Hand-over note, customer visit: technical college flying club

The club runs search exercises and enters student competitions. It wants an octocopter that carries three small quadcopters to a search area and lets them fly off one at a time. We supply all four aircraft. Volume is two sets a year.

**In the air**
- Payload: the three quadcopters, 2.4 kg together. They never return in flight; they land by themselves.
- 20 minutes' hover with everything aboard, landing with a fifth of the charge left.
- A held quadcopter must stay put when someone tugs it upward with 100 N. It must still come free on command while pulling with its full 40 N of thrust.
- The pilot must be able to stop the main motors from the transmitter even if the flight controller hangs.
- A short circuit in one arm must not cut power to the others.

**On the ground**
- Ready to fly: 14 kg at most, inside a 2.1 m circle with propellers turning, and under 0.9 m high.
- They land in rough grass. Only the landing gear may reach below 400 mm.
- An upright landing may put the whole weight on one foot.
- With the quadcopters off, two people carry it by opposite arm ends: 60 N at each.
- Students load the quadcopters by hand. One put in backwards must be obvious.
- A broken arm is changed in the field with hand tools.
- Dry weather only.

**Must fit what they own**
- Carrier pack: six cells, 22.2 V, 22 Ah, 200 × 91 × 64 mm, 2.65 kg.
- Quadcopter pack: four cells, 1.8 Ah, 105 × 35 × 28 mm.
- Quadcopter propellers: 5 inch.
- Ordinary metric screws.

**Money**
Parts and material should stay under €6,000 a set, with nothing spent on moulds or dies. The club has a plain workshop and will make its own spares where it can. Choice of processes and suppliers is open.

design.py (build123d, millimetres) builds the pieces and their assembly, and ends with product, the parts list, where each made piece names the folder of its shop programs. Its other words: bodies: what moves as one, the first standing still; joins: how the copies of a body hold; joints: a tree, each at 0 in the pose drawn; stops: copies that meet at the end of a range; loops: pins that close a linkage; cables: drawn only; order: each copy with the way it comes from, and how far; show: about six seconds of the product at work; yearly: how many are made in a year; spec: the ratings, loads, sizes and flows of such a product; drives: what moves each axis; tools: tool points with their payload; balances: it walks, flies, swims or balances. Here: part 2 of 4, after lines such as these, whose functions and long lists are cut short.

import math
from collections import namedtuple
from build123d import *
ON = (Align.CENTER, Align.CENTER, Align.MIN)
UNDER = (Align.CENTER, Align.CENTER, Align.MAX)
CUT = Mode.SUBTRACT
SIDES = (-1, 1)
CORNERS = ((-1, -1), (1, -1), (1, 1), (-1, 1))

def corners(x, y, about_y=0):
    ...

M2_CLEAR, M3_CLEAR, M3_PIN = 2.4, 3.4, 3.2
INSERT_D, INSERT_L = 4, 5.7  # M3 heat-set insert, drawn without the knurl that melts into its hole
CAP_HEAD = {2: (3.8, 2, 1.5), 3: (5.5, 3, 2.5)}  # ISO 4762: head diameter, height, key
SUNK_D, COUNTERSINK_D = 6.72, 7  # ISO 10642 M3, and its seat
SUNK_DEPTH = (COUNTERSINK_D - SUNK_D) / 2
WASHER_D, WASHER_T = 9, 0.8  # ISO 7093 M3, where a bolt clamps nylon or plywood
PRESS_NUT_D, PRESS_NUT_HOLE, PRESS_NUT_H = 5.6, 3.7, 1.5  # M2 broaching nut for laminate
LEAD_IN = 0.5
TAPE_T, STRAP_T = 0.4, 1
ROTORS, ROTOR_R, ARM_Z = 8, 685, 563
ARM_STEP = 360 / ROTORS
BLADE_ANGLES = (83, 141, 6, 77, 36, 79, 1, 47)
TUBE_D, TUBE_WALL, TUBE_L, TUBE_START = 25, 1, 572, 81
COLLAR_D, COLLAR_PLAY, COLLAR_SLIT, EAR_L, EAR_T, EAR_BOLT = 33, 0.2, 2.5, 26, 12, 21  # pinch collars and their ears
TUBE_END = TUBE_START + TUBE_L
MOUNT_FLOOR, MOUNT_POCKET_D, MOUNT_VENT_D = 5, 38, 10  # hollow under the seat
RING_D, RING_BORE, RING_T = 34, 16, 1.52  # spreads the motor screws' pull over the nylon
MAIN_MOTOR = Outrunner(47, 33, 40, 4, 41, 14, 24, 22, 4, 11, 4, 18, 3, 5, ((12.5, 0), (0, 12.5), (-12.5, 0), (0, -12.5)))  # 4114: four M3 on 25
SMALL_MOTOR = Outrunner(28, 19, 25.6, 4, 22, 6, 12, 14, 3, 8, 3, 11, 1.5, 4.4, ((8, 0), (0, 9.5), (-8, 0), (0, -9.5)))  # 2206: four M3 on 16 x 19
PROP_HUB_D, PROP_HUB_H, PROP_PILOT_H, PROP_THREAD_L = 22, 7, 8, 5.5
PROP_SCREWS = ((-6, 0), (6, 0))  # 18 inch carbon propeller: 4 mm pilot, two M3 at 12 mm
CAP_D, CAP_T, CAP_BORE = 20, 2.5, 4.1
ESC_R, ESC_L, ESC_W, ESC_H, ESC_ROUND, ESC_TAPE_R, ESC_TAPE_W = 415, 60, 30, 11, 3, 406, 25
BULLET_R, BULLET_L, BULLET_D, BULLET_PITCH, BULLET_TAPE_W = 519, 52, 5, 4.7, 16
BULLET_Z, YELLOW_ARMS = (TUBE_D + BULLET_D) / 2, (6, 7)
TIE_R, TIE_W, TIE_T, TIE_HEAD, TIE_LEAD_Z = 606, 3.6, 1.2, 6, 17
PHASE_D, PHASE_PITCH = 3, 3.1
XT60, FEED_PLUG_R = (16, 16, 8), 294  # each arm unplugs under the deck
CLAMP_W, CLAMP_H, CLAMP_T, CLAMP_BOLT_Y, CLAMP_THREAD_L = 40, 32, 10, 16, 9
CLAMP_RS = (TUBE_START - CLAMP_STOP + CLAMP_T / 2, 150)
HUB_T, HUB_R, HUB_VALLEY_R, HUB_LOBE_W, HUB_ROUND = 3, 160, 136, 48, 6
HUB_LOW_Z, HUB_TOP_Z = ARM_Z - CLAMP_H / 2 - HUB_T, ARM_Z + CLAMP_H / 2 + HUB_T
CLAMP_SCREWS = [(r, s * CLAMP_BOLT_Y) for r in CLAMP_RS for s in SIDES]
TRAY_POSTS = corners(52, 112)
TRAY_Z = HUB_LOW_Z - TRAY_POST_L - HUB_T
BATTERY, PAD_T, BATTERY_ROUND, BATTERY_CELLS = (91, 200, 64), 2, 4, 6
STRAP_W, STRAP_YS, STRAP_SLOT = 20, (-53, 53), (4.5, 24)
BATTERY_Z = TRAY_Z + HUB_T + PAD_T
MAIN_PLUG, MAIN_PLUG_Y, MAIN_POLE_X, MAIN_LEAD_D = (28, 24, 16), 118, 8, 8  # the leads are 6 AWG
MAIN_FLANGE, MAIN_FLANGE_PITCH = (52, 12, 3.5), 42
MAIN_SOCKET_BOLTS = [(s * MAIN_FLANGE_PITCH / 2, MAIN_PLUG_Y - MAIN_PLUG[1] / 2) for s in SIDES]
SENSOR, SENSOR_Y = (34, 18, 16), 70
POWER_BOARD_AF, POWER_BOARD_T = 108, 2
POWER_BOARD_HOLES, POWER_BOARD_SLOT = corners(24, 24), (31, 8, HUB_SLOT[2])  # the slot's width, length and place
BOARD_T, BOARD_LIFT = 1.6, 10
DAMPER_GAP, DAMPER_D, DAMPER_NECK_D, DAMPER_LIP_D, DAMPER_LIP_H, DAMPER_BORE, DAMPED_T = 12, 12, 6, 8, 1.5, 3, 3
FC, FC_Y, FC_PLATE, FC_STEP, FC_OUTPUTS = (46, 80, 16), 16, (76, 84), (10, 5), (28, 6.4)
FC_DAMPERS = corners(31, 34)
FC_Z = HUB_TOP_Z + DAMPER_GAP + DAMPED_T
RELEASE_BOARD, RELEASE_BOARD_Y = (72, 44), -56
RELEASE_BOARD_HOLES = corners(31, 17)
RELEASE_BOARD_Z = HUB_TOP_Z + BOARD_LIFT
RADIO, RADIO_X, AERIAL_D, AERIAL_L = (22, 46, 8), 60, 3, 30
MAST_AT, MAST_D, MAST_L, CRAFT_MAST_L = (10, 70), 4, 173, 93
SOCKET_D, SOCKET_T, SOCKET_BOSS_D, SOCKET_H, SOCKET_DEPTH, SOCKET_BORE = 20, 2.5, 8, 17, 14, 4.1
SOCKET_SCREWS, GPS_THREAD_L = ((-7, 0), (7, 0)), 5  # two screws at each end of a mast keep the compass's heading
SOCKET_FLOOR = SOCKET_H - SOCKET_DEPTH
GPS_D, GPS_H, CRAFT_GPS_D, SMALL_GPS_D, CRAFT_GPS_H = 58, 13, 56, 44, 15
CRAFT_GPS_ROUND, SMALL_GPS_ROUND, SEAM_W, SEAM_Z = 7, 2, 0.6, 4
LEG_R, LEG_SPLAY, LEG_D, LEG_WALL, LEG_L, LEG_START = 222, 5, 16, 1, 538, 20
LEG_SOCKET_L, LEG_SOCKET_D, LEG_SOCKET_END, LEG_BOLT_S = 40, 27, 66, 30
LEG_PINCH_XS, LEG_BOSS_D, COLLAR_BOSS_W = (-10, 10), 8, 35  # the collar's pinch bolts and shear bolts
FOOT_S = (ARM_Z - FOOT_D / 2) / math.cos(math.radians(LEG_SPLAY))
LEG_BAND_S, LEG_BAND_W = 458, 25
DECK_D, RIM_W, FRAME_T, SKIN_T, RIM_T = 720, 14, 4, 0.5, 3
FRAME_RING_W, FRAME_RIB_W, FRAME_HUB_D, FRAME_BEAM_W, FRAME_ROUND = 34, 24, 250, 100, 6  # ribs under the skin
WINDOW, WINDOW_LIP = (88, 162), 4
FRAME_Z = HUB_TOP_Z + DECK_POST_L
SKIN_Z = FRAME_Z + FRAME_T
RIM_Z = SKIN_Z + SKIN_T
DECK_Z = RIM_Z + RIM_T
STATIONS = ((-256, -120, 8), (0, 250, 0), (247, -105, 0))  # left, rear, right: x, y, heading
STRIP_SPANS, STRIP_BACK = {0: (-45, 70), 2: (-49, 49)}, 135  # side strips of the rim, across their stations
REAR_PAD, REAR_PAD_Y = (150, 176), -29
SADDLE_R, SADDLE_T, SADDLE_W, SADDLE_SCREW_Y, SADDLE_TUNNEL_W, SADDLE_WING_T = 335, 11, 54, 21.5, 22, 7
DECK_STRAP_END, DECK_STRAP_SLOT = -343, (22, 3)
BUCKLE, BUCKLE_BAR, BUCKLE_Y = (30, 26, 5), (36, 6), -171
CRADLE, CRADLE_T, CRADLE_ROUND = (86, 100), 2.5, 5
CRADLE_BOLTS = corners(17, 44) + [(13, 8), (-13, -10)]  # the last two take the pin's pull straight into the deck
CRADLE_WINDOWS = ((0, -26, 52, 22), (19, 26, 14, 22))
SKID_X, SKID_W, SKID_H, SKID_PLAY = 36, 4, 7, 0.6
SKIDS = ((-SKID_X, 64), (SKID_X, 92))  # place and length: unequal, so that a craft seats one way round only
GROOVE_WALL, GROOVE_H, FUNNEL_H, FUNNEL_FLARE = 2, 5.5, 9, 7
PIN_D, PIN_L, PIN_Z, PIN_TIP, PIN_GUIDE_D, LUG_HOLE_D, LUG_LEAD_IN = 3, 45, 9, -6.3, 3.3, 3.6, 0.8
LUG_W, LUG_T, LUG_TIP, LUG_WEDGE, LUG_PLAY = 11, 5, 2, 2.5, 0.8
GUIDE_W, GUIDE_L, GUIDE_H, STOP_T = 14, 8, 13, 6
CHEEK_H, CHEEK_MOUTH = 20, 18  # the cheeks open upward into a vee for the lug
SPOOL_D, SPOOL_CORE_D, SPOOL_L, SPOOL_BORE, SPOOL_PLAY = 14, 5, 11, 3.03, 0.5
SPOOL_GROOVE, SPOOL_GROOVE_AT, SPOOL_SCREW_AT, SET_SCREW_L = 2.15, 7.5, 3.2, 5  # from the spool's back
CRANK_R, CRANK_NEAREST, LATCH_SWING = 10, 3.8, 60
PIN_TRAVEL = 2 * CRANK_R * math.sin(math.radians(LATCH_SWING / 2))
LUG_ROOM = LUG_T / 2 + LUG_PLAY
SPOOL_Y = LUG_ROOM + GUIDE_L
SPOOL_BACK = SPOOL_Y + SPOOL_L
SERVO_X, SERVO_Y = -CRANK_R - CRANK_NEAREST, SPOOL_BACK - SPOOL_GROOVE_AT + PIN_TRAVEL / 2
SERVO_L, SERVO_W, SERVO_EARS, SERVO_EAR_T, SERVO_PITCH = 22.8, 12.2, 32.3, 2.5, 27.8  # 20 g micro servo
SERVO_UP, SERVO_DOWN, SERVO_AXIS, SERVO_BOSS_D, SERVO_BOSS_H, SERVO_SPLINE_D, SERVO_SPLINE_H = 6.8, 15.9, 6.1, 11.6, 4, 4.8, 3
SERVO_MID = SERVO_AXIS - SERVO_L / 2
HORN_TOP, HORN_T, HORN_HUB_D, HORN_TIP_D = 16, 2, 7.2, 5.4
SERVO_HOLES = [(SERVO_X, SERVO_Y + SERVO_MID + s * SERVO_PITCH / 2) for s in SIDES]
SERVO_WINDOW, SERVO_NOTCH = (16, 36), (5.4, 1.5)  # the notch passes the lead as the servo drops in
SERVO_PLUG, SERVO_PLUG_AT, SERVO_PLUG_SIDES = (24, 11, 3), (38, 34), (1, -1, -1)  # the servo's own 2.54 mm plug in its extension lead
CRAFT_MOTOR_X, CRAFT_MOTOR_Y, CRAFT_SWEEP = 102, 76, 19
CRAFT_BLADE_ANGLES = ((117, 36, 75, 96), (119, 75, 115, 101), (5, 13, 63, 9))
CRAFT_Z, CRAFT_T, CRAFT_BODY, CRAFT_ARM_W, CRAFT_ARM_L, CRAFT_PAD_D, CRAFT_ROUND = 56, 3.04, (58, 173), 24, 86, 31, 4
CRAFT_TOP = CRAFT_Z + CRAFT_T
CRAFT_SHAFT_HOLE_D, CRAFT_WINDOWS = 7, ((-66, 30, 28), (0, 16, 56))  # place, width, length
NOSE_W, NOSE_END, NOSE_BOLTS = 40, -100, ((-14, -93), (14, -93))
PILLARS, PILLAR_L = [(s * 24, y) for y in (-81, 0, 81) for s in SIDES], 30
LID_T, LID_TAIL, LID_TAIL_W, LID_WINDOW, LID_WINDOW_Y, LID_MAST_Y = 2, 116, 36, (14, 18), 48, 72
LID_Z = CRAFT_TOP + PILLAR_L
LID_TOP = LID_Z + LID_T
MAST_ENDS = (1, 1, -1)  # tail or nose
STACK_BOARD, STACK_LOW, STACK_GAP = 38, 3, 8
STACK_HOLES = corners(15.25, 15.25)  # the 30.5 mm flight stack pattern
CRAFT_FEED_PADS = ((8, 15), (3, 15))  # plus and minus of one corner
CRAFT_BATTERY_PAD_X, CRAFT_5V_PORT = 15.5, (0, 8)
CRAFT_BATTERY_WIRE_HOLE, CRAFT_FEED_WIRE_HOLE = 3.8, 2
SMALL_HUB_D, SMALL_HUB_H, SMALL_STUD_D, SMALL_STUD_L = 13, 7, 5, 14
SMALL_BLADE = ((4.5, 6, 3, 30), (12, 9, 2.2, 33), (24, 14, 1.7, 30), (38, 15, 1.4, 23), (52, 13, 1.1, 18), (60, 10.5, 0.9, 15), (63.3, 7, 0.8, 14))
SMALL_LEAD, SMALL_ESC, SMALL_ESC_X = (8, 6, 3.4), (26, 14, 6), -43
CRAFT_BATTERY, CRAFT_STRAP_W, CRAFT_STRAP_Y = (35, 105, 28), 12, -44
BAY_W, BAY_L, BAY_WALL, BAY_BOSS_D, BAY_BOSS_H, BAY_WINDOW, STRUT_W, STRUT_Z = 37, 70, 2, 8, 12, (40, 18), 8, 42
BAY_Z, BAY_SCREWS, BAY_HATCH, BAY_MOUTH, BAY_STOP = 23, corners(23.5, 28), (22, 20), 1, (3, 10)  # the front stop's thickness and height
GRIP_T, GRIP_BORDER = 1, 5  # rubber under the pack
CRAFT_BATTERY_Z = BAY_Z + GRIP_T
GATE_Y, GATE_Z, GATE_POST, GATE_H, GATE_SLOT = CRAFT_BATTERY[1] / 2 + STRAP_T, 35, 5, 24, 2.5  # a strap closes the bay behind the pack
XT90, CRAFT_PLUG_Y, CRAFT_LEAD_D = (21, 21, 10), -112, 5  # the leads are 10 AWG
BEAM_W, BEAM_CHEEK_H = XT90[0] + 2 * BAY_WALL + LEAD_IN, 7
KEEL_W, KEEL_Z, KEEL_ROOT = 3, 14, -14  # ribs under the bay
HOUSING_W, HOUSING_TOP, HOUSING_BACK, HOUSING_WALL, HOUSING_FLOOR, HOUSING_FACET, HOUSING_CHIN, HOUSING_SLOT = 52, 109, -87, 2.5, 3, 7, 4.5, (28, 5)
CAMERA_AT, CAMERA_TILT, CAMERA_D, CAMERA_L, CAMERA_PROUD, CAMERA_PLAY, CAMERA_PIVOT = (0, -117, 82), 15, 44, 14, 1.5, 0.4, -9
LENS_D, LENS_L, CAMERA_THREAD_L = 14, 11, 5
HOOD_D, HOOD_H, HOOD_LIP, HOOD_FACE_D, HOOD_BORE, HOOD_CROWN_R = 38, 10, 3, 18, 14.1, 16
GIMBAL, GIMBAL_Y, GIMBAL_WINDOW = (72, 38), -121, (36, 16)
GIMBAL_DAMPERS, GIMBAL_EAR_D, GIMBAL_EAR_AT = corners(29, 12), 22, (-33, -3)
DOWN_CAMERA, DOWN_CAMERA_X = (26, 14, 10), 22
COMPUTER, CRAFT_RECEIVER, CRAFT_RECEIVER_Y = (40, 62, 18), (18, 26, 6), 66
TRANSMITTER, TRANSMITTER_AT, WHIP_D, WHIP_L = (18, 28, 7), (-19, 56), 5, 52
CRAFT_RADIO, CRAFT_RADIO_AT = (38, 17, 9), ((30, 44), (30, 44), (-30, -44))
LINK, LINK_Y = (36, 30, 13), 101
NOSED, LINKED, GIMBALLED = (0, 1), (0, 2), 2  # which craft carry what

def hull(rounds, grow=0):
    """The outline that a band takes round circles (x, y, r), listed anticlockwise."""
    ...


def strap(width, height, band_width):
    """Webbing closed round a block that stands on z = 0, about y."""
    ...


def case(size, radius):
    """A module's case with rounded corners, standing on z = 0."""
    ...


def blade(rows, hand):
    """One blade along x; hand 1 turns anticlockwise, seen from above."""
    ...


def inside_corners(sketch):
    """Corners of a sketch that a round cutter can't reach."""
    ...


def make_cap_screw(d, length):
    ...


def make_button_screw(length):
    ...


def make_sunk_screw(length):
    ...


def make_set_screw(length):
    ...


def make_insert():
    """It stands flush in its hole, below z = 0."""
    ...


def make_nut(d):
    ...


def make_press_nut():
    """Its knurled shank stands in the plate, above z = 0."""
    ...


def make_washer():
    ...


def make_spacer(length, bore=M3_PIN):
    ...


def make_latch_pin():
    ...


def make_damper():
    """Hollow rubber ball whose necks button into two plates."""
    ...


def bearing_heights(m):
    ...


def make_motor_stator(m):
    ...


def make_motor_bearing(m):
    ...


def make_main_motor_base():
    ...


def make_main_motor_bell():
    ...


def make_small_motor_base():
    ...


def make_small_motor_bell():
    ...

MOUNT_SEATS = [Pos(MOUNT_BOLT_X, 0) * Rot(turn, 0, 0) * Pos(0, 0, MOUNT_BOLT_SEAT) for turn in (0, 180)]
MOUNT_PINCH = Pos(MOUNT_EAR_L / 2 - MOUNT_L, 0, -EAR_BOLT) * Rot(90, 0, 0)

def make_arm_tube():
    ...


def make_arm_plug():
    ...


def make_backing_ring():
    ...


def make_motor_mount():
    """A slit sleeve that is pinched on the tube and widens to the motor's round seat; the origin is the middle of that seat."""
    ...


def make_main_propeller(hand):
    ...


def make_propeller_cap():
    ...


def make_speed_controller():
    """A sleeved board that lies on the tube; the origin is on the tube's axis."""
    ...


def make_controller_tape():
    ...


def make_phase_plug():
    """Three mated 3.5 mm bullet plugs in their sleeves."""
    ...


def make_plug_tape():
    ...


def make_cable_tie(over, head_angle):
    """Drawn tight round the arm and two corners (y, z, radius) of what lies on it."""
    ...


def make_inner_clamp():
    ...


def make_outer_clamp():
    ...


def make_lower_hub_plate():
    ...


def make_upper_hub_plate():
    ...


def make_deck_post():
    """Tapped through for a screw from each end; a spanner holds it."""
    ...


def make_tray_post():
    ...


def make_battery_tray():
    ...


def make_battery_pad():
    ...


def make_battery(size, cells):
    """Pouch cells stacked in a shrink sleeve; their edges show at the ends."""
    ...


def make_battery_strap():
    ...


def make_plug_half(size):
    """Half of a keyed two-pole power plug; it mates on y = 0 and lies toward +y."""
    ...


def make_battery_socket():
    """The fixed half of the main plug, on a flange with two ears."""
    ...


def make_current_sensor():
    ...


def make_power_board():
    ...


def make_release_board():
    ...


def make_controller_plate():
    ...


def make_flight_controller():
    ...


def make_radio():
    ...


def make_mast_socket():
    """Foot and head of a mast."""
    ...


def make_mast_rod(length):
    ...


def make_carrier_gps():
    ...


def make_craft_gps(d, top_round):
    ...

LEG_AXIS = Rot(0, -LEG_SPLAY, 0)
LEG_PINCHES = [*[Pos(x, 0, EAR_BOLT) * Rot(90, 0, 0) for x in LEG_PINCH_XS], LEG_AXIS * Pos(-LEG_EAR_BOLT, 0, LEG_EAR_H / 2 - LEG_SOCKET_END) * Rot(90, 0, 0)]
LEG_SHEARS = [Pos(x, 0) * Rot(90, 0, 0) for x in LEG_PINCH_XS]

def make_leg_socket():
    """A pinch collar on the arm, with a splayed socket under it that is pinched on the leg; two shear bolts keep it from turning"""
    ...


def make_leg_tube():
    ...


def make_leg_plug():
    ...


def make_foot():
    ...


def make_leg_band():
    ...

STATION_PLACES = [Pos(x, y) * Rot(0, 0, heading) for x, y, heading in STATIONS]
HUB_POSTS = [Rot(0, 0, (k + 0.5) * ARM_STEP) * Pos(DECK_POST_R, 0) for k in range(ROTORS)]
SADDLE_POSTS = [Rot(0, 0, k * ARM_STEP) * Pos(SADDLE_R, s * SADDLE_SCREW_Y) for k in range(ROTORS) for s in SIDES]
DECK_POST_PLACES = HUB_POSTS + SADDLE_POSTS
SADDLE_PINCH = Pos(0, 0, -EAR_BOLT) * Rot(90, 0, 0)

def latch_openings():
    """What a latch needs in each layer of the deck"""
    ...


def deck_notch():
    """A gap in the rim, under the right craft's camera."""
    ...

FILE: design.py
def deck_openings():
    with BuildSketch() as openings:
        Rectangle(*WINDOW)
        add(deck_notch())
        with Locations((0, DECK_STRAP_END)):
            Rectangle(*DECK_STRAP_SLOT, align=(Align.CENTER, Align.MAX))
        with Locations(*STATION_PLACES):
            add(latch_openings())
    return openings.sketch


def deck_frame_plan():
    """Ring and ribs. Under each side craft the bay between two ribs is left whole, and the rear craft's rib is a wide beam"""
    with BuildSketch() as bays:
        Circle(DECK_D / 2 - FRAME_RING_W)
        Circle(FRAME_HUB_D / 2, mode=CUT)
        with PolarLocations(0, ROTORS):
            Rectangle(DECK_D / 2, FRAME_RIB_W, align=(Align.MIN, Align.CENTER), mode=CUT)
        Rectangle(FRAME_BEAM_W, DECK_D / 2, align=(Align.CENTER, Align.MIN), mode=CUT)
        fillet(bays.vertices(), FRAME_ROUND)
    with BuildSketch() as plan:
        Circle(DECK_D / 2)
        add([bay for bay in bays.faces() if not any(bay.is_inside((x, y, 0)) for x, y, _ in STATIONS)], mode=CUT)
        add(deck_openings(), mode=CUT)
    return plan.sketch


def make_deck_frame():
    """Screwed to its posts; the skin covers the screws' heads"""
    with BuildPart() as frame:
        extrude(deck_frame_plan(), amount=FRAME_T)
        with Locations(*[place * Pos(0, 0, FRAME_T) for place in DECK_POST_PLACES]):
            CounterSinkHole(M3_CLEAR / 2, COUNTERSINK_D / 2, counter_sink_angle=90)
    return frame.part


def make_deck_skin():
    with BuildPart() as skin:
        with BuildSketch():
            Circle(DECK_D / 2)
            add(deck_openings(), mode=CUT)
            with Locations((0, WINDOW_LIP / 2)):  # bare wood shows beside and behind the window
                Rectangle(WINDOW[0] + 2 * WINDOW_LIP, WINDOW[1] + WINDOW_LIP, mode=CUT)
        extrude(amount=SKIN_T)
    return skin.part


def make_deck_rim():
    """The rim with the two strips that the side craft stand on."""
    with BuildPart() as rim:
        with BuildSketch():
            Circle(DECK_D / 2)
            Circle(DECK_D / 2 - RIM_W, mode=CUT)
            for station, (left, right) in STRIP_SPANS.items():
                with Locations(STATION_PLACES[station] * Pos(left, STRIP_BACK)):
                    Rectangle(right - left, DECK_D / 2, align=(Align.MIN, Align.MAX))
                with Locations(STATION_PLACES[station]):
                    add(latch_openings(), mode=CUT)
            Circle(DECK_D / 2, mode=Mode.INTERSECT)
            add(deck_notch(), mode=CUT)
        extrude(amount=RIM_T)
    return rim.part


def make_rear_pad():
    with BuildPart() as pad:
        with BuildSketch():
            with Locations((0, REAR_PAD_Y)):
                RectangleRounded(*REAR_PAD, 2)
            add(latch_openings(), mode=CUT)
        extrude(amount=RIM_T)
    return pad.part


def make_deck_saddle():
    """A pinch collar with two wings that carry the deck's posts; the leads pass between them"""
    top = HUB_TOP_Z - ARM_Z
    with BuildPart() as saddle:
        with BuildSketch(Plane.YZ):
            Rectangle(COLLAR_D + 1, top, align=(Align.CENTER, Align.MIN))
            with Locations((0, top)):
                Rectangle(SADDLE_W, SADDLE_WING_T, align=(Align.CENTER, Align.MAX))
            Rectangle(SADDLE_TUNNEL_W, 2 * top, mode=CUT)
            Circle(COLLAR_D / 2)
            Rectangle(EAR_T, EAR_L, align=(Align.CENTER, Align.MAX))
            Circle((TUBE_D + COLLAR_PLAY) / 2, mode=CUT)
            Rectangle(COLLAR_SLIT, EAR_L, align=(Align.CENTER, Align.MAX), mode=CUT)
        extrude(amount=SADDLE_T / 2, both=True)
        with Locations(SADDLE_PINCH, *[Pos(0, s * SADDLE_SCREW_Y) for s in SIDES]):
            Hole(M3_CLEAR / 2)
    return saddle.part


def make_deck_strap():
    return strap(-DECK_STRAP_END - WINDOW[1] / 2, FRAME_T + SKIN_T, STRAP_W)


def make_buckle():
    with BuildPart() as buckle:
        add(case(BUCKLE, 4))
        with BuildSketch():  # the rear bar stands out at both ends
            with Locations((0, (BUCKLE[1] - BUCKLE_BAR[1]) / 2)):
                SlotOverall(*BUCKLE_BAR)
        extrude(amount=BUCKLE[2] - 2 * STRAP_T)
        Box(STRAP_W, BUCKLE[1], STRAP_T, align=ON, mode=CUT)
        with Locations((0, BUCKLE[1] / 8)):
            Box(STRAP_W + 2, BUCKLE[1] / 3, BUCKLE[2], align=ON, mode=CUT)
    return buckle.part


# ---------------------------------------------------------------- latch
def funnel(length, grow):
    """The room that guides a skid down into its groove, grown by a wall's thickness or not at all."""
    width, length = SKID_W + 2 * (SKID_PLAY + grow), length + 2 * (SKID_PLAY + grow)
    with BuildPart() as room:
        for z, flare in ((CRADLE_T, 0), (GROOVE_H, 0), (GROOVE_H + FUNNEL_H, FUNNEL_FLARE)):
            with BuildSketch(Plane.XY.offset(z)):
                Rectangle(width + 2 * flare, length + 2 * flare)
        loft(ruled=True)
    return room.part


def make_cradle():
    """Funnels and grooves for a craft's skids, the cheeks that guide lug and pin, and the servo's seat."""
    with BuildPart() as cradle:
        with BuildSketch():
            RectangleRounded(*CRADLE, CRADLE_ROUND)
            for x, y, width, length in CRADLE_WINDOWS:
                with Locations((x, y)):
                    RectangleRounded(width, length, CRADLE_ROUND, mode=CUT)
            with Locations((SERVO_X, SERVO_Y + SERVO_MID)):
                Rectangle(SERVO_W + LEAD_IN, SERVO_L + LEAD_IN, mode=CUT)
                Rectangle(SERVO_NOTCH[0], (SERVO_L + LEAD_IN) / 2 + SERVO_NOTCH[1], align=(Align.CENTER, Align.MIN), mode=CUT)
        extrude(amount=CRADLE_T)
        for x, length in SKIDS:
            with Locations((x, 0)):
                add(funnel(length, GROOVE_WALL))
                add(funnel(length, 0), mode=CUT)
        with BuildSketch(Plane.YZ):
            for s in SIDES:
                near, far = s * LUG_ROOM, s * SPOOL_Y
                Polygon(*[(near, 0), (far, 0), (far, CHEEK_H), (s * CHEEK_MOUTH / 2, CHEEK_H), (near, GUIDE_H)][::s], align=None)
            with Locations((SPOOL_BACK + PIN_TRAVEL, 0)):  # the pin's rear guide, which is the spool's open stop
                Rectangle(STOP_T, GUIDE_H, align=Align.MIN)
        extrude(amount=GUIDE_W / 2, both=True)
        with Locations(Pos(0, 0, PIN_Z) * Rot(90, 0, 0)):
            Hole(PIN_GUIDE_D / 2)
        chamfer(cradle.edges().filter_by(GeomType.CIRCLE).filter_by(lambda e: abs(e.radius - PIN_GUIDE_D / 2) < 0.01), LEAD_IN)
        with Locations(Pos(0, SPOOL_Y, PIN_Z) * Rot(-90, 0, 0)):  # trough under the spool
            Cylinder(SPOOL_D / 2 + SPOOL_PLAY, SPOOL_L + PIN_TRAVEL, align=ON, mode=CUT)
        with Locations(*CRADLE_BOLTS):
            Hole(M3_CLEAR / 2)
        with Locations(*SERVO_HOLES):
            Hole(M2_CLEAR / 2)
    return cradle.part


def make_latch_spool():
    """A set screw fixes it on the pin, and so sets how far the pin shuts; the crank screw runs in its groove."""
    with BuildPart() as spool:
        with BuildSketch(Plane.XZ):
            Rectangle(SPOOL_D / 2, SPOOL_L, align=Align.MIN)
            with Locations((SPOOL_CORE_D / 2, SPOOL_GROOVE_AT)):
                Rectangle(SPOOL_D, SPOOL_GROOVE, align=(Align.MIN, Align.CENTER), mode=CUT)
        revolve(axis=Axis.Z)
        chamfer(spool.edges().sort_by(Axis.Z)[-1], LEAD_IN)
        Hole(SPOOL_BORE / 2)
        with Locations(Pos(0, 0, SPOOL_SCREW_AT) * Rot(90, 0, 0)):
            Hole(3 / 2)
    return spool.part


def make_servo_case():
    with BuildPart() as servo:
        with Locations((SERVO_MID, 0, -SERVO_DOWN)):
            Box(SERVO_L, SERVO_W, SERVO_UP + SERVO_DOWN, align=ON)
        fillet(servo.edges().filter_by(Axis.Z), 0.6)
        with BuildSketch():
            with Locations((SERVO_MID, 0)):
                RectangleRounded(SERVO_EARS, SERVO_W, 1)
                with GridLocations(SERVO_PITCH, 0, 2, 1):
                    Circle(2.1 / 2, mode=CUT)
        extrude(amount=SERVO_EAR_T)
        with BuildSketch(Plane.XY.offset(SERVO_UP)):
            Circle(SERVO_BOSS_D / 2)
            with Locations((-SERVO_BOSS_D / 2 - 1, 0)):
                Circle(SERVO_BOSS_D / 4)
        extrude(amount=SERVO_BOSS_H)
        with Locations((0, 0, SERVO_UP + SERVO_BOSS_H)):
            Hole(SERVO_SPLINE_D / 2 + 0.1, SERVO_BOSS_H / 2)
    return servo.part


def make_servo_horn():
    """The splined output with its single arm, tapped M2 for the crank screw."""
    with BuildPart() as horn:
        with BuildSketch(Plane.XY.offset(HORN_TOP)):
            add(hull([(0, 0, HORN_HUB_D / 2), (CRANK_R, 0, HORN_TIP_D / 2)]))
        extrude(amount=-HORN_T)
        with Locations((0, 0, HORN_TOP)):
            Cylinder(HORN_HUB_D / 2, SERVO_SPLINE_H + LEAD_IN, align=UNDER)
            Cylinder(SERVO_SPLINE_D / 2, HORN_TOP - SERVO_UP - SERVO_BOSS_H / 2 - 0.1, align=UNDER)
            Cylinder(CAP_HEAD[2][0] / 2, 1, align=ON)
        with Locations((CRANK_R, 0)):
            Hole(2 / 2)
    return horn.part


def make_servo_plug():
    """The servo's four-way plug, latched in the socket of its extension lead."""
    with BuildPart() as plug:
        Box(*SERVO_PLUG, align=UNDER)
        with Locations((0, 0, -SERVO_PLUG[2])):
            Box(SERVO_PLUG[0] / 3, SERVO_PLUG[1] / 3, 1, align=UNDER)
    return plug.part


# ---------------------------------------------------------------- small craft
CRAFT_MOTORS = [Pos(sx * CRAFT_MOTOR_X, sy * CRAFT_MOTOR_Y) * Rot(0, 0, 90 - sx * (90 - sy * CRAFT_SWEEP)) for sx, sy in CORNERS]
CAMERA_PLACE = Pos(*CAMERA_AT) * Rot(90 - CAMERA_TILT, 0, 0)


def craft_frame_plan():
    with BuildSketch() as plan:
        RectangleRounded(*CRAFT_BODY, CRAFT_ROUND)
        with Locations((0, NOSE_END / 2)):
            RectangleRounded(NOSE_W, -NOSE_END, CRAFT_ROUND)
        with Locations(*CRAFT_MOTORS):
            Circle(CRAFT_PAD_D / 2)
            Rectangle(CRAFT_ARM_L, CRAFT_ARM_W, align=(Align.MAX, Align.CENTER))
        fillet(inside_corners(plan), CRAFT_ROUND)
        for y, width, length in CRAFT_WINDOWS:
            with Locations((0, y)):
                RectangleRounded(width, length, CRAFT_ROUND, mode=CUT)
        with Locations(*CRAFT_MOTORS):
            Circle(CRAFT_SHAFT_HOLE_D / 2, mode=CUT)
            with Locations(*SMALL_MOTOR.holes):
                Circle(M3_PIN / 2, mode=CUT)
        with Locations(*PILLARS, *BAY_SCREWS, *NOSE_BOLTS):
            Circle(M3_PIN / 2, mode=CUT)
    return plan.sketch


def make_craft_frame():
    """The stack's bolts are sunk, clear of the pack below."""
    with BuildPart() as frame:
        extrude(craft_frame_plan(), amount=CRAFT_T)
        with Locations(*[Pos(x, y) * Rot(180, 0, 0) for x, y in STACK_HOLES]):
            CounterSinkHole(M3_CLEAR / 2, COUNTERSINK_D / 2, counter_sink_angle=90)
    return frame.part


def make_craft_top_plate():
    with BuildPart() as plate:
        with BuildSketch() as plan:
            RectangleRounded(*CRAFT_BODY, CRAFT_ROUND)
            with Locations((0, LID_TAIL / 2)):
                RectangleRounded(LID_TAIL_W, LID_TAIL, CRAFT_ROUND)
            fillet(inside_corners(plan), CRAFT_ROUND)
            with GridLocations(0, 2 * LID_WINDOW_Y, 1, 2):
                RectangleRounded(*LID_WINDOW, CRAFT_ROUND, mode=CUT)
            RectangleRounded(COMPUTER[0] / 2, COMPUTER[1] * 0.7, CRAFT_ROUND, mode=CUT)
        extrude(amount=LID_T)
        with Locations(*PILLARS):
            Hole(M3_PIN / 2)
        with GridLocations(0, 2 * LID_MAST_Y, 1, 2), Locations(*SOCKET_SCREWS):
            Hole(PRESS_NUT_HOLE / 2)
    return plate.part


def make_undercarriage():
    """Open-topped battery bay on two skids, with the latch's lug under it and a beam for the plug"""
    floor, wall_x, stop_y, back = BAY_Z - BAY_WALL, BAY_W / 2 + BAY_WALL, -CRAFT_BATTERY[1] / 2, GATE_Y + GATE_POST
    with BuildPart() as cage:
        with BuildSketch(Plane.YZ):  # the walls run on, lower, to the two posts of the gate strap
            Polygon((-BAY_L / 2, floor), (back, floor), (back, floor + GATE_H), (GATE_Y - GATE_POST, floor + GATE_H), (BAY_L / 2, CRAFT_Z), (-BAY_L / 2, CRAFT_Z), align=None)
            with Locations((0, CRAFT_BATTERY_Z + CRAFT_BATTERY[2] / 2)):
                RectangleRounded(*BAY_WINDOW, CRAFT_ROUND, mode=CUT)
            with Locations((GATE_Y, GATE_Z)):
                Rectangle(GATE_SLOT, CRAFT_STRAP_W + 1, align=(Align.MAX, Align.CENTER), mode=CUT)
        extrude(amount=wall_x, both=True)
        with BuildSketch(Plane.XY.offset(floor)):
            Rectangle(CRAFT_BATTERY[0], BAY_STOP[0] - stop_y, align=(Align.CENTER, Align.MAX))
            Rectangle(BEAM_W, -CRAFT_PLUG_Y, align=(Align.CENTER, Align.MAX))
        extrude(amount=BAY_WALL)
        with Locations((0, stop_y, BAY_Z)):  # the pack's front stop
            Box(BEAM_W, *BAY_STOP, align=(Align.CENTER, Align.MAX, Align.MIN))
        with Locations(*[(s * (BEAM_W - BAY_WALL) / 2, CRAFT_PLUG_Y, BAY_Z) for s in SIDES]):  # cheeks for the socket
            Box(BAY_WALL, XT90[1], BEAM_CHEEK_H, align=(Align.CENTER, Align.MIN, Align.MIN))
        with BuildSketch(Plane.YZ):  # keel under the beam, with a slot for the strap
            Polygon((CRAFT_PLUG_Y, floor), (CRAFT_PLUG_Y, floor - BAY_WALL), (-BAY_L, KEEL_Z), (KEEL_ROOT, KEEL_Z), (KEEL_ROOT, floor), align=None)
            with Locations((CRAFT_STRAP_Y, floor)):
                Rectangle(CRAFT_STRAP_W + 1, STRAP_T + LEAD_IN, align=(Align.CENTER, Align.MAX), mode=CUT)
        extrude(amount=KEEL_W / 2, both=True)
        with Locations(*[(x, y, CRAFT_Z) for x, y in BAY_SCREWS]):
            Cylinder(BAY_BOSS_D / 2, BAY_BOSS_H, align=UNDER)
        with BuildSketch(*[Plane.XZ.offset(y) for _, y in BAY_SCREWS[1:3]]):  # struts
            for s in SIDES:
                foot = CRADLE_T + SKID_H
                Polygon(*[(s * wall_x, STRUT_Z), (s * wall_x, STRUT_Z - 2.5 * SKID_W), (s * (SKID_X - SKID_W / 2), foot), (s * (SKID_X + SKID_W / 2), foot)][::s], align=None)
        extrude(amount=STRUT_W / 2, both=True)
        for x, length in SKIDS:
            with Locations((x, 0, CRADLE_T)):
                Box(SKID_W, length, SKID_H, align=ON)
        chamfer(cage.edges().group_by(Axis.Z)[0], LEAD_IN)
        for y, flare in ((-BAY_L / 2, 0), (back - 2 * BAY_MOUTH, 0), (back, BAY_MOUTH)):  # the bay, with a lead-in at its mouth
            with BuildSketch(Plane.XZ.offset(-y)):
                with Locations((0, BAY_Z - flare)):
                    Rectangle(BAY_W + 2 * flare, CRAFT_Z, align=(Align.CENTER, Align.MIN))
        loft(ruled=True, mode=CUT)
        with BuildSketch(Plane.XY.offset(floor)):  # a key reaches the latch's crank screw through the floor
            with Locations((0, SERVO_Y)):
                RectangleRounded(*BAY_HATCH, CRAFT_ROUND)
        extrude(amount=BAY_WALL, mode=CUT)
        with BuildSketch(Plane.XZ):  # the lug, and the rib that takes its pull to the walls
            Polygon((-wall_x, floor), (-LUG_W / 2, KEEL_Z), (LUG_W / 2, KEEL_Z), (wall_x, floor), align=None)
            with Locations((0, PIN_Z)):
                Circle(LUG_W / 2)
                Rectangle(LUG_W, floor - PIN_Z, align=(Align.CENTER, Align.MIN))
                Circle(LUG_HOLE_D / 2, mode=CUT)
        extrude(amount=LUG_T / 2, both=True)
        chamfer(cage.edges().filter_by(GeomType.CIRCLE).filter_by(lambda e: abs(e.radius - LUG_HOLE_D / 2) < 0.01), LUG_LEAD_IN)
        with BuildSketch(Plane.YZ):  # the lug ends in a wedge
            for s in SIDES:
                tip = PIN_Z - LUG_W / 2
                Polygon(*[(s * LUG_TIP / 2, tip), (s * LUG_T / 2, tip), (s * LUG_T / 2, tip + LUG_WEDGE)][::s], align=None)
        extrude(amount=LUG_W / 2, both=True, mode=CUT)
        with Locations(*[(x, y, CRAFT_Z) for x, y in BAY_SCREWS]):
            Hole(INSERT_D / 2, INSERT_L + 1)
    return cage.part


def make_craft_battery_pad():
    with BuildPart() as pad:
        with BuildSketch():
            width, length = CRAFT_BATTERY[0], CRAFT_BATTERY[1] - 2 * GRIP_T
            RectangleRounded(width, length, CRAFT_ROUND)
            RectangleRounded(width - 2 * GRIP_BORDER, length - 2 * CRAFT_STRAP_W, CRAFT_ROUND, mode=CUT)
        extrude(amount=GRIP_T)
    return pad.part


def make_craft_power_board():
    with BuildPart() as board:
        Box(STACK_BOARD, STACK_BOARD, BOARD_T, align=ON)
        with Locations(*STACK_HOLES):
            Hole(M3_PIN / 2)
        with GridLocations(2 * CRAFT_BATTERY_PAD_X, 0, 2, 1):
            Hole(CRAFT_BATTERY_WIRE_HOLE / 2)
        with Locations(*[at for pad in CRAFT_FEED_PADS for at in corners(*pad)]):
            Hole(CRAFT_FEED_WIRE_HOLE / 2)
    return board.part


def make_flight_board():
    with BuildPart() as board:
        with BuildSketch():
            RectangleRounded(STACK_BOARD, STACK_BOARD, 3)
            with Locations(*STACK_HOLES):
                Circle(M3_PIN / 2, mode=CUT)
        extrude(amount=BOARD_T)
        with Locations((0, 0, BOARD_T)):
            Box(10, 10, 1.4, rotation=(0, 0, 45), align=ON)  # processor
            with PolarLocations(STACK_BOARD / 2 - 3, 4):
                Box(5, 20, 3, align=ON)  # sockets
    return board.part


def make_small_propeller(hand):
    with BuildPart() as propeller:
        Cylinder(SMALL_HUB_D / 2, SMALL_HUB_H, align=ON)
        with Locations((0, 0, SMALL_HUB_H / 2)), PolarLocations(0, 3):
            add(blade(SMALL_BLADE, hand))
        Hole(SMALL_STUD_D / 2 + 0.05)
    return propeller.part


def make_small_controller():
    return case(SMALL_ESC, 3)


def make_craft_strap():
    return strap(CRAFT_BATTERY[0], CRAFT_BATTERY[2] + GRIP_T + BAY_WALL, CRAFT_STRAP_W)


def make_gate_strap():
    return strap(BAY_W + 2 * BAY_WALL, GATE_POST, CRAFT_STRAP_W)


def housing_side(inset, floor, back):
    """Side view of the camera housing, whose face leans back with the camera."""
    tilt = math.radians(CAMERA_TILT)
    top = HOUSING_TOP - inset
    with BuildSketch(Plane.YZ) as side:
        face = [(CAMERA_AT[1] + (CAMERA_PROUD + inset) / math.cos(tilt) + (z - CAMERA_AT[2]) * math.tan(tilt), z) for z in (top, floor)]
        Polygon((back, floor), (back, top), *face, align=None)
    return side.sketch


def make_camera_housing():
    with BuildPart() as room:
        extrude(housing_side(HOUSING_WALL, CRAFT_Z, HOUSING_BACK + 1), amount=(CAMERA_D + CAMERA_PLAY) / 2, both=True)
        chamfer(room.edges().filter_by(Axis.Y).group_by(Axis.Z)[-1], HOUSING_FACET - HOUSING_WALL)
    with BuildPart() as housing:
        extrude(housing_side(0, CRAFT_Z - HOUSING_FLOOR, HOUSING_BACK), amount=HOUSING_W / 2, both=True)
        chamfer(housing.edges().filter_by(Axis.Y).group_by(Axis.Z)[-1], HOUSING_FACET)
        chamfer(housing.edges().filter_by(Axis.Y).group_by(Axis.Z)[0], HOUSING_CHIN)
        fillet(housing.faces().sort_by(Axis.Y)[0].edges(), CAMERA_PROUD)
        add(room.part, mode=CUT)
        with Locations(CAMERA_PLACE):
            Cylinder((CAMERA_D + CAMERA_PLAY) / 2, CAMERA_L, align=UNDER, mode=CUT)
            with Locations(Pos(0, 0, CAMERA_PIVOT) * Rot(0, 90, 0)):
                Hole(M2_CLEAR / 2)
        with BuildSketch(Plane.XY.offset(HOUSING_TOP)):  # vent
            with Locations((0, CAMERA_AT[1] + CAMERA_L + HOUSING_WALL)):
                SlotOverall(*HOUSING_SLOT)
        extrude(amount=-HOUSING_WALL, mode=CUT)
        with Locations(*[(x, y, CRAFT_Z) for x, y in NOSE_BOLTS]):
            Hole(M3_CLEAR / 2, HOUSING_FLOOR)
    return housing.part


def make_camera():
    with BuildPart() as camera:
        Cylinder(CAMERA_D / 2, CAMERA_L, align=UNDER)
        chamfer(camera.edges().filter_by(GeomType.CIRCLE), LEAD_IN)
        Cylinder(LENS_D / 2, LENS_L, align=ON)
        with Locations((0, 0, LENS_L)):
            Hole(LENS_D / 3, 1)
        with Locations(*[Pos(s * CAMERA_D / 2, 0, CAMERA_PIVOT) * Rot(0, s * 90, 0) for s in SIDES]):
            Hole(2 / 2, CAMERA_THREAD_L)
    return camera.part


def make_lens_hood():
    with BuildPart() as hood:
        with BuildSketch(Plane.XZ):
            with BuildLine():
                Polyline((HOOD_FACE_D / 2, HOOD_H), (HOOD_BORE / 2, HOOD_H), (HOOD_BORE / 2, 0), (HOOD_D / 2, 0), (HOOD_D / 2, HOOD_LIP))
                RadiusArc((HOOD_D / 2, HOOD_LIP), (HOOD_FACE_D / 2, HOOD_H), -HOOD_CROWN_R)
            make_face()
        revolve(axis=Axis.Z)
    return hood.part


def make_gimbal_top_plate():
    with BuildPart() as plate:
        with BuildSketch():
            RectangleRounded(*GIMBAL, HUB_ROUND)
            with Locations((0, (HOUSING_BACK - GIMBAL_Y) / 2)):
                RectangleRounded(NOSE_W, HOUSING_BACK - GIMBAL_Y, CRAFT_ROUND)
            with Locations(GIMBAL_EAR_AT):
                Circle(GIMBAL_EAR_D / 2)
            RectangleRounded(*GIMBAL_WINDOW, CRAFT_ROUND, mode=CUT)
        extrude(amount=DAMPED_T)
        with Locations(*GIMBAL_DAMPERS):
            Hole(DAMPER_NECK_D / 2)
        with Locations(*[(x, y - GIMBAL_Y) for x, y in NOSE_BOLTS]):
            Hole(M3_CLEAR / 2)
    return plate.part


def make_gimbal_plate():
    with BuildPart() as plate:
        with BuildSketch():
            RectangleRounded(*GIMBAL, HUB_ROUND)
            RectangleRounded(GIMBAL_WINDOW[1], GIMBAL_WINDOW[1], CRAFT_ROUND, mode=CUT)
        extrude(amount=DAMPED_T)
        with Locations(*GIMBAL_DAMPERS):
            Hole(DAMPER_NECK_D / 2)
    return plate.part


def make_down_camera():
    """Hangs under the damped plate"""
    with BuildPart() as camera:
        Box(*DOWN_CAMERA, align=UNDER)
        fillet(camera.edges().filter_by(Axis.Z), 2)
        Cylinder(LENS_D / 2 - 1, DOWN_CAMERA[2] + LENS_L, align=UNDER)
    return camera.part


def make_computer():
    with BuildPart() as computer:
        add(case(COMPUTER, 5))
        with Locations((0, 0, COMPUTER[2])), GridLocations(0, COMPUTER[1] / 9, 1, 6):  # vents
            Box(COMPUTER[0] * 0.6, 2.5, 2, align=UNDER, mode=CUT)
    return computer.part


def make_transmitter():
    with BuildPart() as transmitter:
        add(case(TRANSMITTER, 2))
        with Locations((-WHIP_D / 2, WHIP_D)):
            Cylinder(WHIP_D / 2, TRANSMITTER[2] + WHIP_L, align=ON)
        fillet(transmitter.edges().sort_by(Axis.Z)[-1], WHIP_D / 3)
    return transmitter.part


def make_craft_receiver():
    return case(CRAFT_RECEIVER, 2)


def make_craft_radio():
    return case(CRAFT_RADIO, 4)


def make_link_module():
    return case(LINK, 4)


# ---------------------------------------------------------------- places
FLIP = Rot(180, 0, 0)
ARMS = [Pos(0, 0, ARM_Z) * Rot(0, 0, k * ARM_STEP) for k in range(ROTORS)]
GAPS = [Rot(0, 0, (k + 0.5) * ARM_STEP) for k in range(ROTORS)]
MOTORS = [arm * Pos(ROTOR_R, 0) for arm in ARMS]
BELLS = [motor * Rot(0, 0, angle - k * ARM_STEP) for k, (motor, angle) in enumerate(zip(MOTORS, BLADE_ANGLES))]
PROPS = [bell * Pos(0, 0, MAIN_MOTOR.h) for bell in BELLS]
SADDLES = [arm * Pos(SADDLE_R, 0) for arm in ARMS]
FEED_PLUGS = [arm * Pos(FEED_PLUG_R, 0, TUBE_D / 2) * Rot(0, 0, 90) for arm in ARMS]
LEG_SOCKETS = [arm * Pos(LEG_R, 0) for arm in ARMS[1::2]]
LEGS = [socket * LEG_AXIS for socket in LEG_SOCKETS]
PINCHES = {"Sleeve": [motor * MOUNT_PINCH for motor in MOTORS], "Saddle": [saddle * SADDLE_PINCH for saddle in SADDLES], "Socket": [socket * pinch for socket in LEG_SOCKETS for pinch in LEG_PINCHES]}
PINCH_FACES = (Pos(0, 0, EAR_T / 2), FLIP * Pos(0, 0, EAR_T / 2))
PINCH_HEAD, PINCH_NUT = [face * Pos(0, 0, WASHER_T) for face in PINCH_FACES]
POWER_BOARD_PLACE = Pos(0, 0, HUB_TOP_Z - HUB_T - BOARD_LIFT) * Rot(0, 180, 0)
CRAFT = [Pos(0, 0, DECK_Z) * place for place in STATION_PLACES]
SERVOS = [craft * Pos(SERVO_X, SERVO_Y, CRADLE_T) for craft in CRAFT]
HORNS = [servo * Rot(0, 0, -LATCH_SWING / 2) for servo in SERVOS]
SERVO_PLUGS = [craft * Pos(s * SERVO_PLUG_AT[0], SERVO_PLUG_AT[1], FRAME_Z - DECK_Z) for craft, s in zip(CRAFT, SERVO_PLUG_SIDES)]
SPOOLS = [craft * Pos(0, SPOOL_BACK, PIN_Z) * Rot(90, 0, 0) for craft in CRAFT]
SMALL_MOTORS = [craft * Pos(0, 0, CRAFT_TOP) * place for craft in CRAFT for place in CRAFT_MOTORS]
SMALL_PROPS = [Pos(motor.position) * Pos(0, 0, SMALL_MOTOR.h) * Rot(0, 0, angle) for motor, angle in zip(SMALL_MOTORS, sum(CRAFT_BLADE_ANGLES, ()))]
CAMERAS = [CRAFT[c] * CAMERA_PLACE for c in NOSED]
GIMBAL_PLACE = CRAFT[GIMBALLED] * Pos(0, GIMBAL_Y)
MAST_FEET = [craft * Pos(0, end * LID_MAST_Y, LID_TOP) for craft, end in zip(CRAFT, MAST_ENDS)] + [Pos(*MAST_AT, HUB_TOP_Z)]
MAST_TOPS = [foot * Pos(0, 0, length + 2 * SOCKET_FLOOR) for foot, length in zip(MAST_FEET, [CRAFT_MAST_L] * 3 + [MAST_L])]
NOSE_HEAD_ZS = [CRAFT_Z - HOUSING_FLOOR * (c in NOSED) for c in range(3)]
DARK_ARMS = [k for k in range(ROTORS) if k not in YELLOW_ARMS]

if __name__ == "__main__":
    cap = {length: make_cap_screw(3, length) for length in (8, 10, 12, 14, 20, 25, 35, 40)}
    small_cap = {length: make_cap_screw(2, length) for length in (6, 8, 12)}
    button = {length: make_button_screw(length) for length in (6, 8, 10, 12, 20, 35)}
    sunk = {length: make_sunk_screw(length) for length in (8, 25)}
    spacer = {length: make_spacer(length) for length in (STACK_LOW, STACK_GAP)}
    standoff, set_screw, ring = make_spacer(BOARD_LIFT, 3), make_set_screw(SET_SCREW_L), make_backing_ring()

    arm_plug, leg_plug, washer, press_nut = make_arm_plug(), make_leg_plug(), make_washer(), make_press_nut()
    bay_insert, nut, small_nut, prop_nut, pillar = make_insert(), make_nut(3), make_nut(2), make_nut(5), make_spacer(PILLAR_L, 3)
    tube, mount, inner_clamp, outer_clamp, saddle = make_arm_tube(), make_motor_mount(), make_inner_clamp(), make_outer_clamp(), make_deck_saddle()
    base, stator, bearing, bell = make_main_motor_base(), make_motor_stator(MAIN_MOTOR), make_motor_bearing(MAIN_MOTOR), make_main_motor_bell()
    prop_cw, prop_ccw, prop_cap = make_main_propeller(-1), make_main_propeller(1), make_propeller_cap()
    controller, controller_tape, phase_plug, plug_tape = make_speed_controller(), make_controller_tape(), make_phase_plug(), make_plug_tape()
    tie = make_cable_tie((PHASE_PITCH, TIE_LEAD_Z, PHASE_D / 2 + TAPE_T), -48)
    feed_tie = make_cable_tie((XT60[0] / 2 - LEAD_IN, TUBE_D / 2 + XT60[2] - LEAD_IN, LEAD_IN), 180)
    leg_socket, leg_tube, foot, leg_band = make_leg_socket(), make_leg_tube(), make_foot(), make_leg_band()
    deck_post, tray_post, battery_strap, feed_plug = make_deck_post(), make_tray_post(), make_battery_strap(), make_plug_half(XT60)
    damper, radio, mast_socket, craft_mast, craft_gps = make_damper(), make_radio(), make_mast_socket(), make_mast_rod(CRAFT_MAST_L), make_craft_gps(CRAFT_GPS_D, CRAFT_GPS_ROUND)
    cradle, servo, horn, servo_plug, spool, pin = make_cradle(), make_servo_case(), make_servo_horn(), make_servo_plug(), make_latch_spool(), make_latch_pin()
    frame, top_plate, undercarriage, grip, gate_strap = make_craft_frame(), make_craft_top_plate(), make_undercarriage(), make_craft_battery_pad(), make_gate_strap()
    small_base, small_stator, small_bearing, small_bell = make_small_motor_base(), make_motor_stator(SMALL_MOTOR), make_motor_bearing(SMALL_MOTOR), make_small_motor_bell()
    small_cw, small_ccw, small_controller = make_small_propeller(-1), make_small_propeller(1), make_small_controller()
    craft_board, flight_board, craft_battery, craft_strap, craft_plug = make_craft_power_board(), make_flight_board(), make_battery(CRAFT_BATTERY, 4), make_craft_strap(), make_plug_half(XT90)
    housing, camera, hood = make_camera_housing(), make_camera(), make_lens_hood()
    computer, transmitter, receiver, craft_radio, link = make_computer(), make_transmitter(), make_craft_receiver(), make_craft_radio(), make_link_module()

    assembly = Compound(children=[
        Pos(0, 0, HUB_LOW_Z) * make_lower_hub_plate(),  # Lower hub plate-1
        Pos(0, 0, HUB_TOP_Z - HUB_T) * make_upper_hub_plate(),  # Upper hub plate-1
        *[arm * Pos(CLAMP_RS[0], 0) * inner_clamp for arm in ARMS],  # Inner clamp
        *[arm * Pos(CLAMP_RS[1], 0) * outer_clamp for arm in ARMS],  # Outer clamp
        *[arm * Pos(x, y, HUB_TOP_Z - ARM_Z) * button[10] for arm in ARMS for x, y in CLAMP_SCREWS],  # Upper hub screw
        *[arm * Pos(r, -CLAMP_BOLT_Y, HUB_LOW_Z - ARM_Z) * FLIP * cap[10] for arm in ARMS for r in CLAMP_RS],  # Lower hub screw
        *[arm * Pos(r, CLAMP_BOLT_Y, HUB_LOW_Z - ARM_Z) * FLIP * cap[25] for arm in ARMS for r in CLAMP_RS],  # Clamp screw
        *[arm * Pos(CLAMP_RS[0], 0, HUB_LOW_Z - ARM_Z) * FLIP * cap[10] for arm in ARMS],  # Tube pin screw
        *[arm * Pos(TUBE_START, 0) * tube for arm in ARMS],  # Arm tube
        *[arm * Pos(TUBE_END, 0) * Rot(0, 90, 0) * Rot(0, 0, 90) * arm_plug for arm in ARMS],  # Arm plug
        *[motor * mount for motor in MOTORS],  # Motor mount
        *[motor * seat * washer for motor in MOTORS for seat in MOUNT_SEATS],  # Mount washer
        *[motor * MOUNT_SEATS[0] * Pos(0, 0, WASHER_T) * button[35] for motor in MOTORS],  # Mount bolt
        *[motor * MOUNT_SEATS[1] * Pos(0, 0, WASHER_T) * nut for motor in MOTORS],  # Mount nut
        *[place * face * washer for place in PINCHES["Sleeve"] for face in PINCH_FACES],  # Sleeve washer
        *[place * PINCH_HEAD * cap[20] for place in PINCHES["Sleeve"]],  # Sleeve bolt
        *[place * PINCH_NUT * nut for place in PINCHES["Sleeve"]],  # Sleeve nut
        *[motor * base for motor in MOTORS],  # Motor base
        *[motor * stator for motor in MOTORS],  # Motor stator
        *[motor * Pos(0, 0, z) * bearing for motor in MOTORS for z in bearing_heights(MAIN_MOTOR)],  # Motor bearing
        *[place * bell for place in BELLS],  # Motor bell
        *[motor * Pos(0, 0, -MOUNT_FLOOR - RING_T) * ring for motor in MOTORS],  # Backing ring
        *[motor * Pos(x, y, -MOUNT_FLOOR - RING_T) * FLIP * cap[10] for motor in MOTORS for x, y in MAIN_MOTOR.holes],  # Motor screw
        *[place * prop_cw for place in PROPS[0::2]],  # Propeller CW
        *[place * prop_ccw for place in PROPS[1::2]],  # Propeller CCW
        *[place * Pos(0, 0, PROP_HUB_H) * prop_cap for place in PROPS],  # Propeller cap
        *[place * Pos(x, y, PROP_HUB_H + CAP_T) * cap[14] for place in PROPS for x, y in PROP_SCREWS],  # Propeller screw
        *[arm * Pos(ESC_R, 0) * controller for arm in ARMS],  # Speed controller
        *[arm * Pos(ESC_TAPE_R, 0) * controller_tape for arm in ARMS],  # Controller tape
        *[ARMS[k] * Pos(BULLET_R, 0) * phase_plug for k in DARK_ARMS],  # Phase plug
        *[ARMS[k] * Pos(BULLET_R, 0) * phase_plug for k in YELLOW_ARMS],  # Yellow phase plug
        *[arm * Pos(BULLET_R, 0) * plug_tape for arm in ARMS],  # Plug tape
        *[arm * Pos(TIE_R, 0) * tie for arm in ARMS],  # Cable tie
        *[place * feed_plug for place in FEED_PLUGS],  # Feed socket
        *[place * Pos(0, 0, XT60[2]) * FLIP * feed_plug for place in FEED_PLUGS],  # Feed plug
        *[arm * Pos(FEED_PLUG_R - XT60[1] / 6, 0) * feed_tie for arm in ARMS],  # Feed tie

        *[place * leg_socket for place in LEG_SOCKETS],  # Leg socket
        *[place * face * washer for place in PINCHES["Socket"] for face in PINCH_FACES],  # Socket washer
        *[place * PINCH_HEAD * cap[20] for place in PINCHES["Socket"]],  # Socket bolt
        *[place * PINCH_NUT * nut for place in PINCHES["Socket"]],  # Socket nut
        *[place * shear * Pos(0, 0, COLLAR_BOSS_W / 2) * cap[40] for place in LEG_SOCKETS for shear in LEG_SHEARS],  # Shear bolt
        *[place * shear * FLIP * Pos(0, 0, COLLAR_BOSS_W / 2) * nut for place in LEG_SOCKETS for shear in LEG_SHEARS],  # Shear nut
        *[leg * Pos(0, 0, -LEG_START) * leg_plug for leg in LEGS],  # Leg plug
        *[leg * Pos(0, 0, -LEG_START) * leg_tube for leg in LEGS],  # Leg tube
        *[leg * Pos(0, -LEG_SOCKET_D / 2, -LEG_BOLT_S) * Rot(90, 0, 0) * cap[35] for leg in LEGS],  # Leg bolt
        *[leg * Pos(0, LEG_SOCKET_D / 2, -LEG_BOLT_S) * Rot(-90, 0, 0) * nut for leg in LEGS],  # Leg nut
        *[leg * Pos(0, 0, -LEG_BAND_S) * leg_band for leg in LEGS],  # Leg band
        *[leg * Pos(0, 0, -FOOT_S) * foot for leg in LEGS],  # Foot

        *[Pos(x, y, TRAY_Z + HUB_T) * tray_post for x, y in TRAY_POSTS],  # Tray post
        *[Pos(x, y) * end * cap[8] for end in (Pos(0, 0, HUB_LOW_Z + HUB_T), Pos(0, 0, TRAY_Z) * FLIP) for x, y in TRAY_POSTS],  # Tray screw
        Pos(0, 0, TRAY_Z) * make_battery_tray(),  # Battery tray-1
        Pos(0, 0, TRAY_Z + HUB_T) * make_battery_pad(),  # Battery pad-1
        Pos(0, 0, BATTERY_Z) * make_battery(BATTERY, BATTERY_CELLS),  # Battery-1
        *[Pos(0, y, TRAY_Z) * battery_strap for y in STRAP_YS],  # Battery strap
        Pos(0, MAIN_PLUG_Y, HUB_LOW_Z) * FLIP * make_battery_socket(),  # Battery socket-1
        Pos(0, MAIN_PLUG_Y, HUB_LOW_Z - MAIN_FLANGE[2] - MAIN_PLUG[2]) * make_plug_half(MAIN_PLUG),  # Battery plug-1
        *[Pos(x, y, HUB_LOW_Z - MAIN_FLANGE[2]) * FLIP * cap[12] for x, y in MAIN_SOCKET_BOLTS],  # Flange bolt
        *[Pos(x, y, HUB_LOW_Z + HUB_T) * nut for x, y in MAIN_SOCKET_BOLTS],  # Flange nut
        Pos(0, SENSOR_Y, HUB_LOW_Z) * FLIP * make_current_sensor(),  # Current sensor-1
        POWER_BOARD_PLACE * make_power_board(),  # Power board-1
        *[POWER_BOARD_PLACE * Pos(x, y, -BOARD_LIFT) * standoff for x, y in POWER_BOARD_HOLES],  # Power board spacer
        *[POWER_BOARD_PLACE * Pos(x, y, POWER_BOARD_T) * button[6] for x, y in POWER_BOARD_HOLES],  # Power board screw
        *[Pos(x, y, HUB_TOP_Z) * button[8] for x, y in POWER_BOARD_HOLES],  # Hanger screw

        *[Pos(x, FC_Y + y, HUB_TOP_Z + DAMPER_GAP / 2) * damper for x, y in FC_DAMPERS],  # Controller damper
        Pos(0, FC_Y, FC_Z - DAMPED_T) * make_controller_plate(),  # Controller plate-1
        Pos(0, FC_Y, FC_Z) * make_flight_controller(),  # Flight controller-1
        Pos(0, RELEASE_BOARD_Y, RELEASE_BOARD_Z) * make_release_board(),  # Release board-1
        *[Pos(x, RELEASE_BOARD_Y + y, HUB_TOP_Z) * standoff for x, y in RELEASE_BOARD_HOLES],  # Release board spacer
        *[Pos(x, RELEASE_BOARD_Y + y, RELEASE_BOARD_Z + BOARD_T) * button[6] for x, y in RELEASE_BOARD_HOLES],  # Release board screw
        *[Pos(x, RELEASE_BOARD_Y + y, HUB_TOP_Z - HUB_T) * FLIP * button[8] for x, y in RELEASE_BOARD_HOLES],  # Spacer screw
        Pos(-RADIO_X, 0, HUB_TOP_Z) * radio,  # Control receiver-1
        Pos(RADIO_X, 0, HUB_TOP_Z) * radio,  # Telemetry radio-1
        *[place * mast_socket for low, high in zip(MAST_FEET, MAST_TOPS) for place in (low, high * FLIP)],  # Mast socket
        *[place * Pos(x, y, SOCKET_T) * small_cap[8] for place in MAST_FEET for x, y in SOCKET_SCREWS],  # Mast screw
        *[place * Pos(x, y, -t) * press_nut for place, t in zip(MAST_FEET, [LID_T] * 3 + [HUB_T]) for x, y in SOCKET_SCREWS],  # Mast nut
        *[place * Pos(x, y, -SOCKET_T) * FLIP * small_cap[6] for place in MAST_TOPS for x, y in SOCKET_SCREWS],  # GPS screw
        MAST_FEET[3] * Pos(0, 0, SOCKET_FLOOR) * make_mast_rod(MAST_L),  # Carrier mast-1
        MAST_TOPS[3] * make_carrier_gps(),  # Carrier GPS-1

        *[place * Pos(0, 0, HUB_TOP_Z) * deck_post for place in DECK_POST_PLACES],  # Deck post
        *[place * Pos(0, 0, SKIN_Z - SUNK_DEPTH) * sunk[8] for place in DECK_POST_PLACES],  # Frame screw
        *[place * Pos(0, 0, HUB_TOP_Z - HUB_T) * FLIP * button[8] for place in HUB_POSTS],  # Post screw
        *[place * saddle for place in SADDLES],  # Deck saddle
        *[place * face * washer for place in PINCHES["Saddle"] for face in PINCH_FACES],  # Saddle washer
        *[place * PINCH_HEAD * cap[20] for place in PINCHES["Saddle"]],  # Saddle bolt
        *[place * PINCH_NUT * nut for place in PINCHES["Saddle"]],  # Saddle nut
        *[place * Pos(0, 0, HUB_TOP_Z - SADDLE_WING_T) * FLIP * button[12] for place in SADDLE_POSTS],  # Deck screw
        Pos(0, 0, FRAME_Z) * make_deck_frame(),  # Deck frame-1
        Pos(0, 0, SKIN_Z) * make_deck_skin(),  # Deck skin-1
        Pos(0, 0, RIM_Z) * make_deck_rim(),  # Deck rim-1
        CRAFT[1] * Pos(0, 0, -RIM_T) * make_rear_pad(),  # Rear pad-1
        Pos(0, (DECK_STRAP_END - WINDOW[1] / 2) / 2, FRAME_Z) * Rot(0, 0, 90) * make_deck_strap(),  # Deck strap-1
        Pos(0, BUCKLE_Y, RIM_Z) * make_buckle(),  # Buckle-1

        *[craft * cradle for craft in CRAFT],  # Cradle
        *[craft * Pos(x, y, z) * washer for z in (CRADLE_T, FRAME_Z - DECK_Z - WASHER_T) for craft in CRAFT for x, y in CRADLE_BOLTS],  # Cradle washer
        *[craft * Pos(x, y, CRADLE_T + WASHER_T) * button[20] for craft in CRAFT for x, y in CRADLE_BOLTS],  # Cradle bolt
        *[craft * Pos(x, y, FRAME_Z - DECK_Z - WASHER_T) * FLIP * nut for craft in CRAFT for x, y in CRADLE_BOLTS],  # Cradle nut
        *[place * Rot(0, 0, 90) * servo for place in SERVOS],  # Servo
        *[place * horn for place in HORNS],  # Servo horn
        *[place * servo_plug for place in SERVO_PLUGS],  # Servo plug
        *[craft * Pos(x, y, CRADLE_T + SERVO_EAR_T) * small_cap[8] for craft in CRAFT for x, y in SERVO_HOLES],  # Servo screw
        *[craft * Pos(x, y) * FLIP * small_nut for craft in CRAFT for x, y in SERVO_HOLES],  # Servo nut
        *[place * Pos(CRANK_R, 0, HORN_TOP) * small_cap[12] for place in HORNS],  # Crank screw
        *[place * spool for place in SPOOLS],  # Latch spool
        *[place * Pos(0, 0, SPOOL_BACK - PIN_TIP - PIN_L) * pin for place in SPOOLS],  # Latch pin
        *[place * Pos(0, PIN_D / 2 + SET_SCREW_L, SPOOL_SCREW_AT) * Rot(-90, 0, 0) * set_screw for place in SPOOLS],  # Spool screw

        *[craft * Pos(0, 0, CRAFT_Z) * frame for craft in CRAFT],  # Craft frame
        *[craft * undercarriage for craft in CRAFT],  # Undercarriage
        *[craft * Pos(x, y, CRAFT_Z) * bay_insert for craft in CRAFT for x, y in BAY_SCREWS],  # Bay insert
        *[craft * Pos(x, y, CRAFT_TOP) * button[8] for craft in CRAFT for x, y in BAY_SCREWS],  # Bay screw
        *[craft * Pos(x, y, CRAFT_TOP) * pillar for craft in CRAFT for x, y in PILLARS],  # Pillar
        *[craft * Pos(x, y) * end * button[8] for craft in CRAFT for end in (Pos(0, 0, CRAFT_Z) * FLIP, Pos(0, 0, LID_TOP)) for x, y in PILLARS],  # Pillar screw
        *[craft * Pos(0, 0, LID_Z) * top_plate for craft in CRAFT],  # Craft top plate
        *[craft * Pos(x, y, CRAFT_Z + SUNK_DEPTH) * FLIP * sunk[25] for craft in CRAFT for x, y in STACK_HOLES],  # Stack bolt
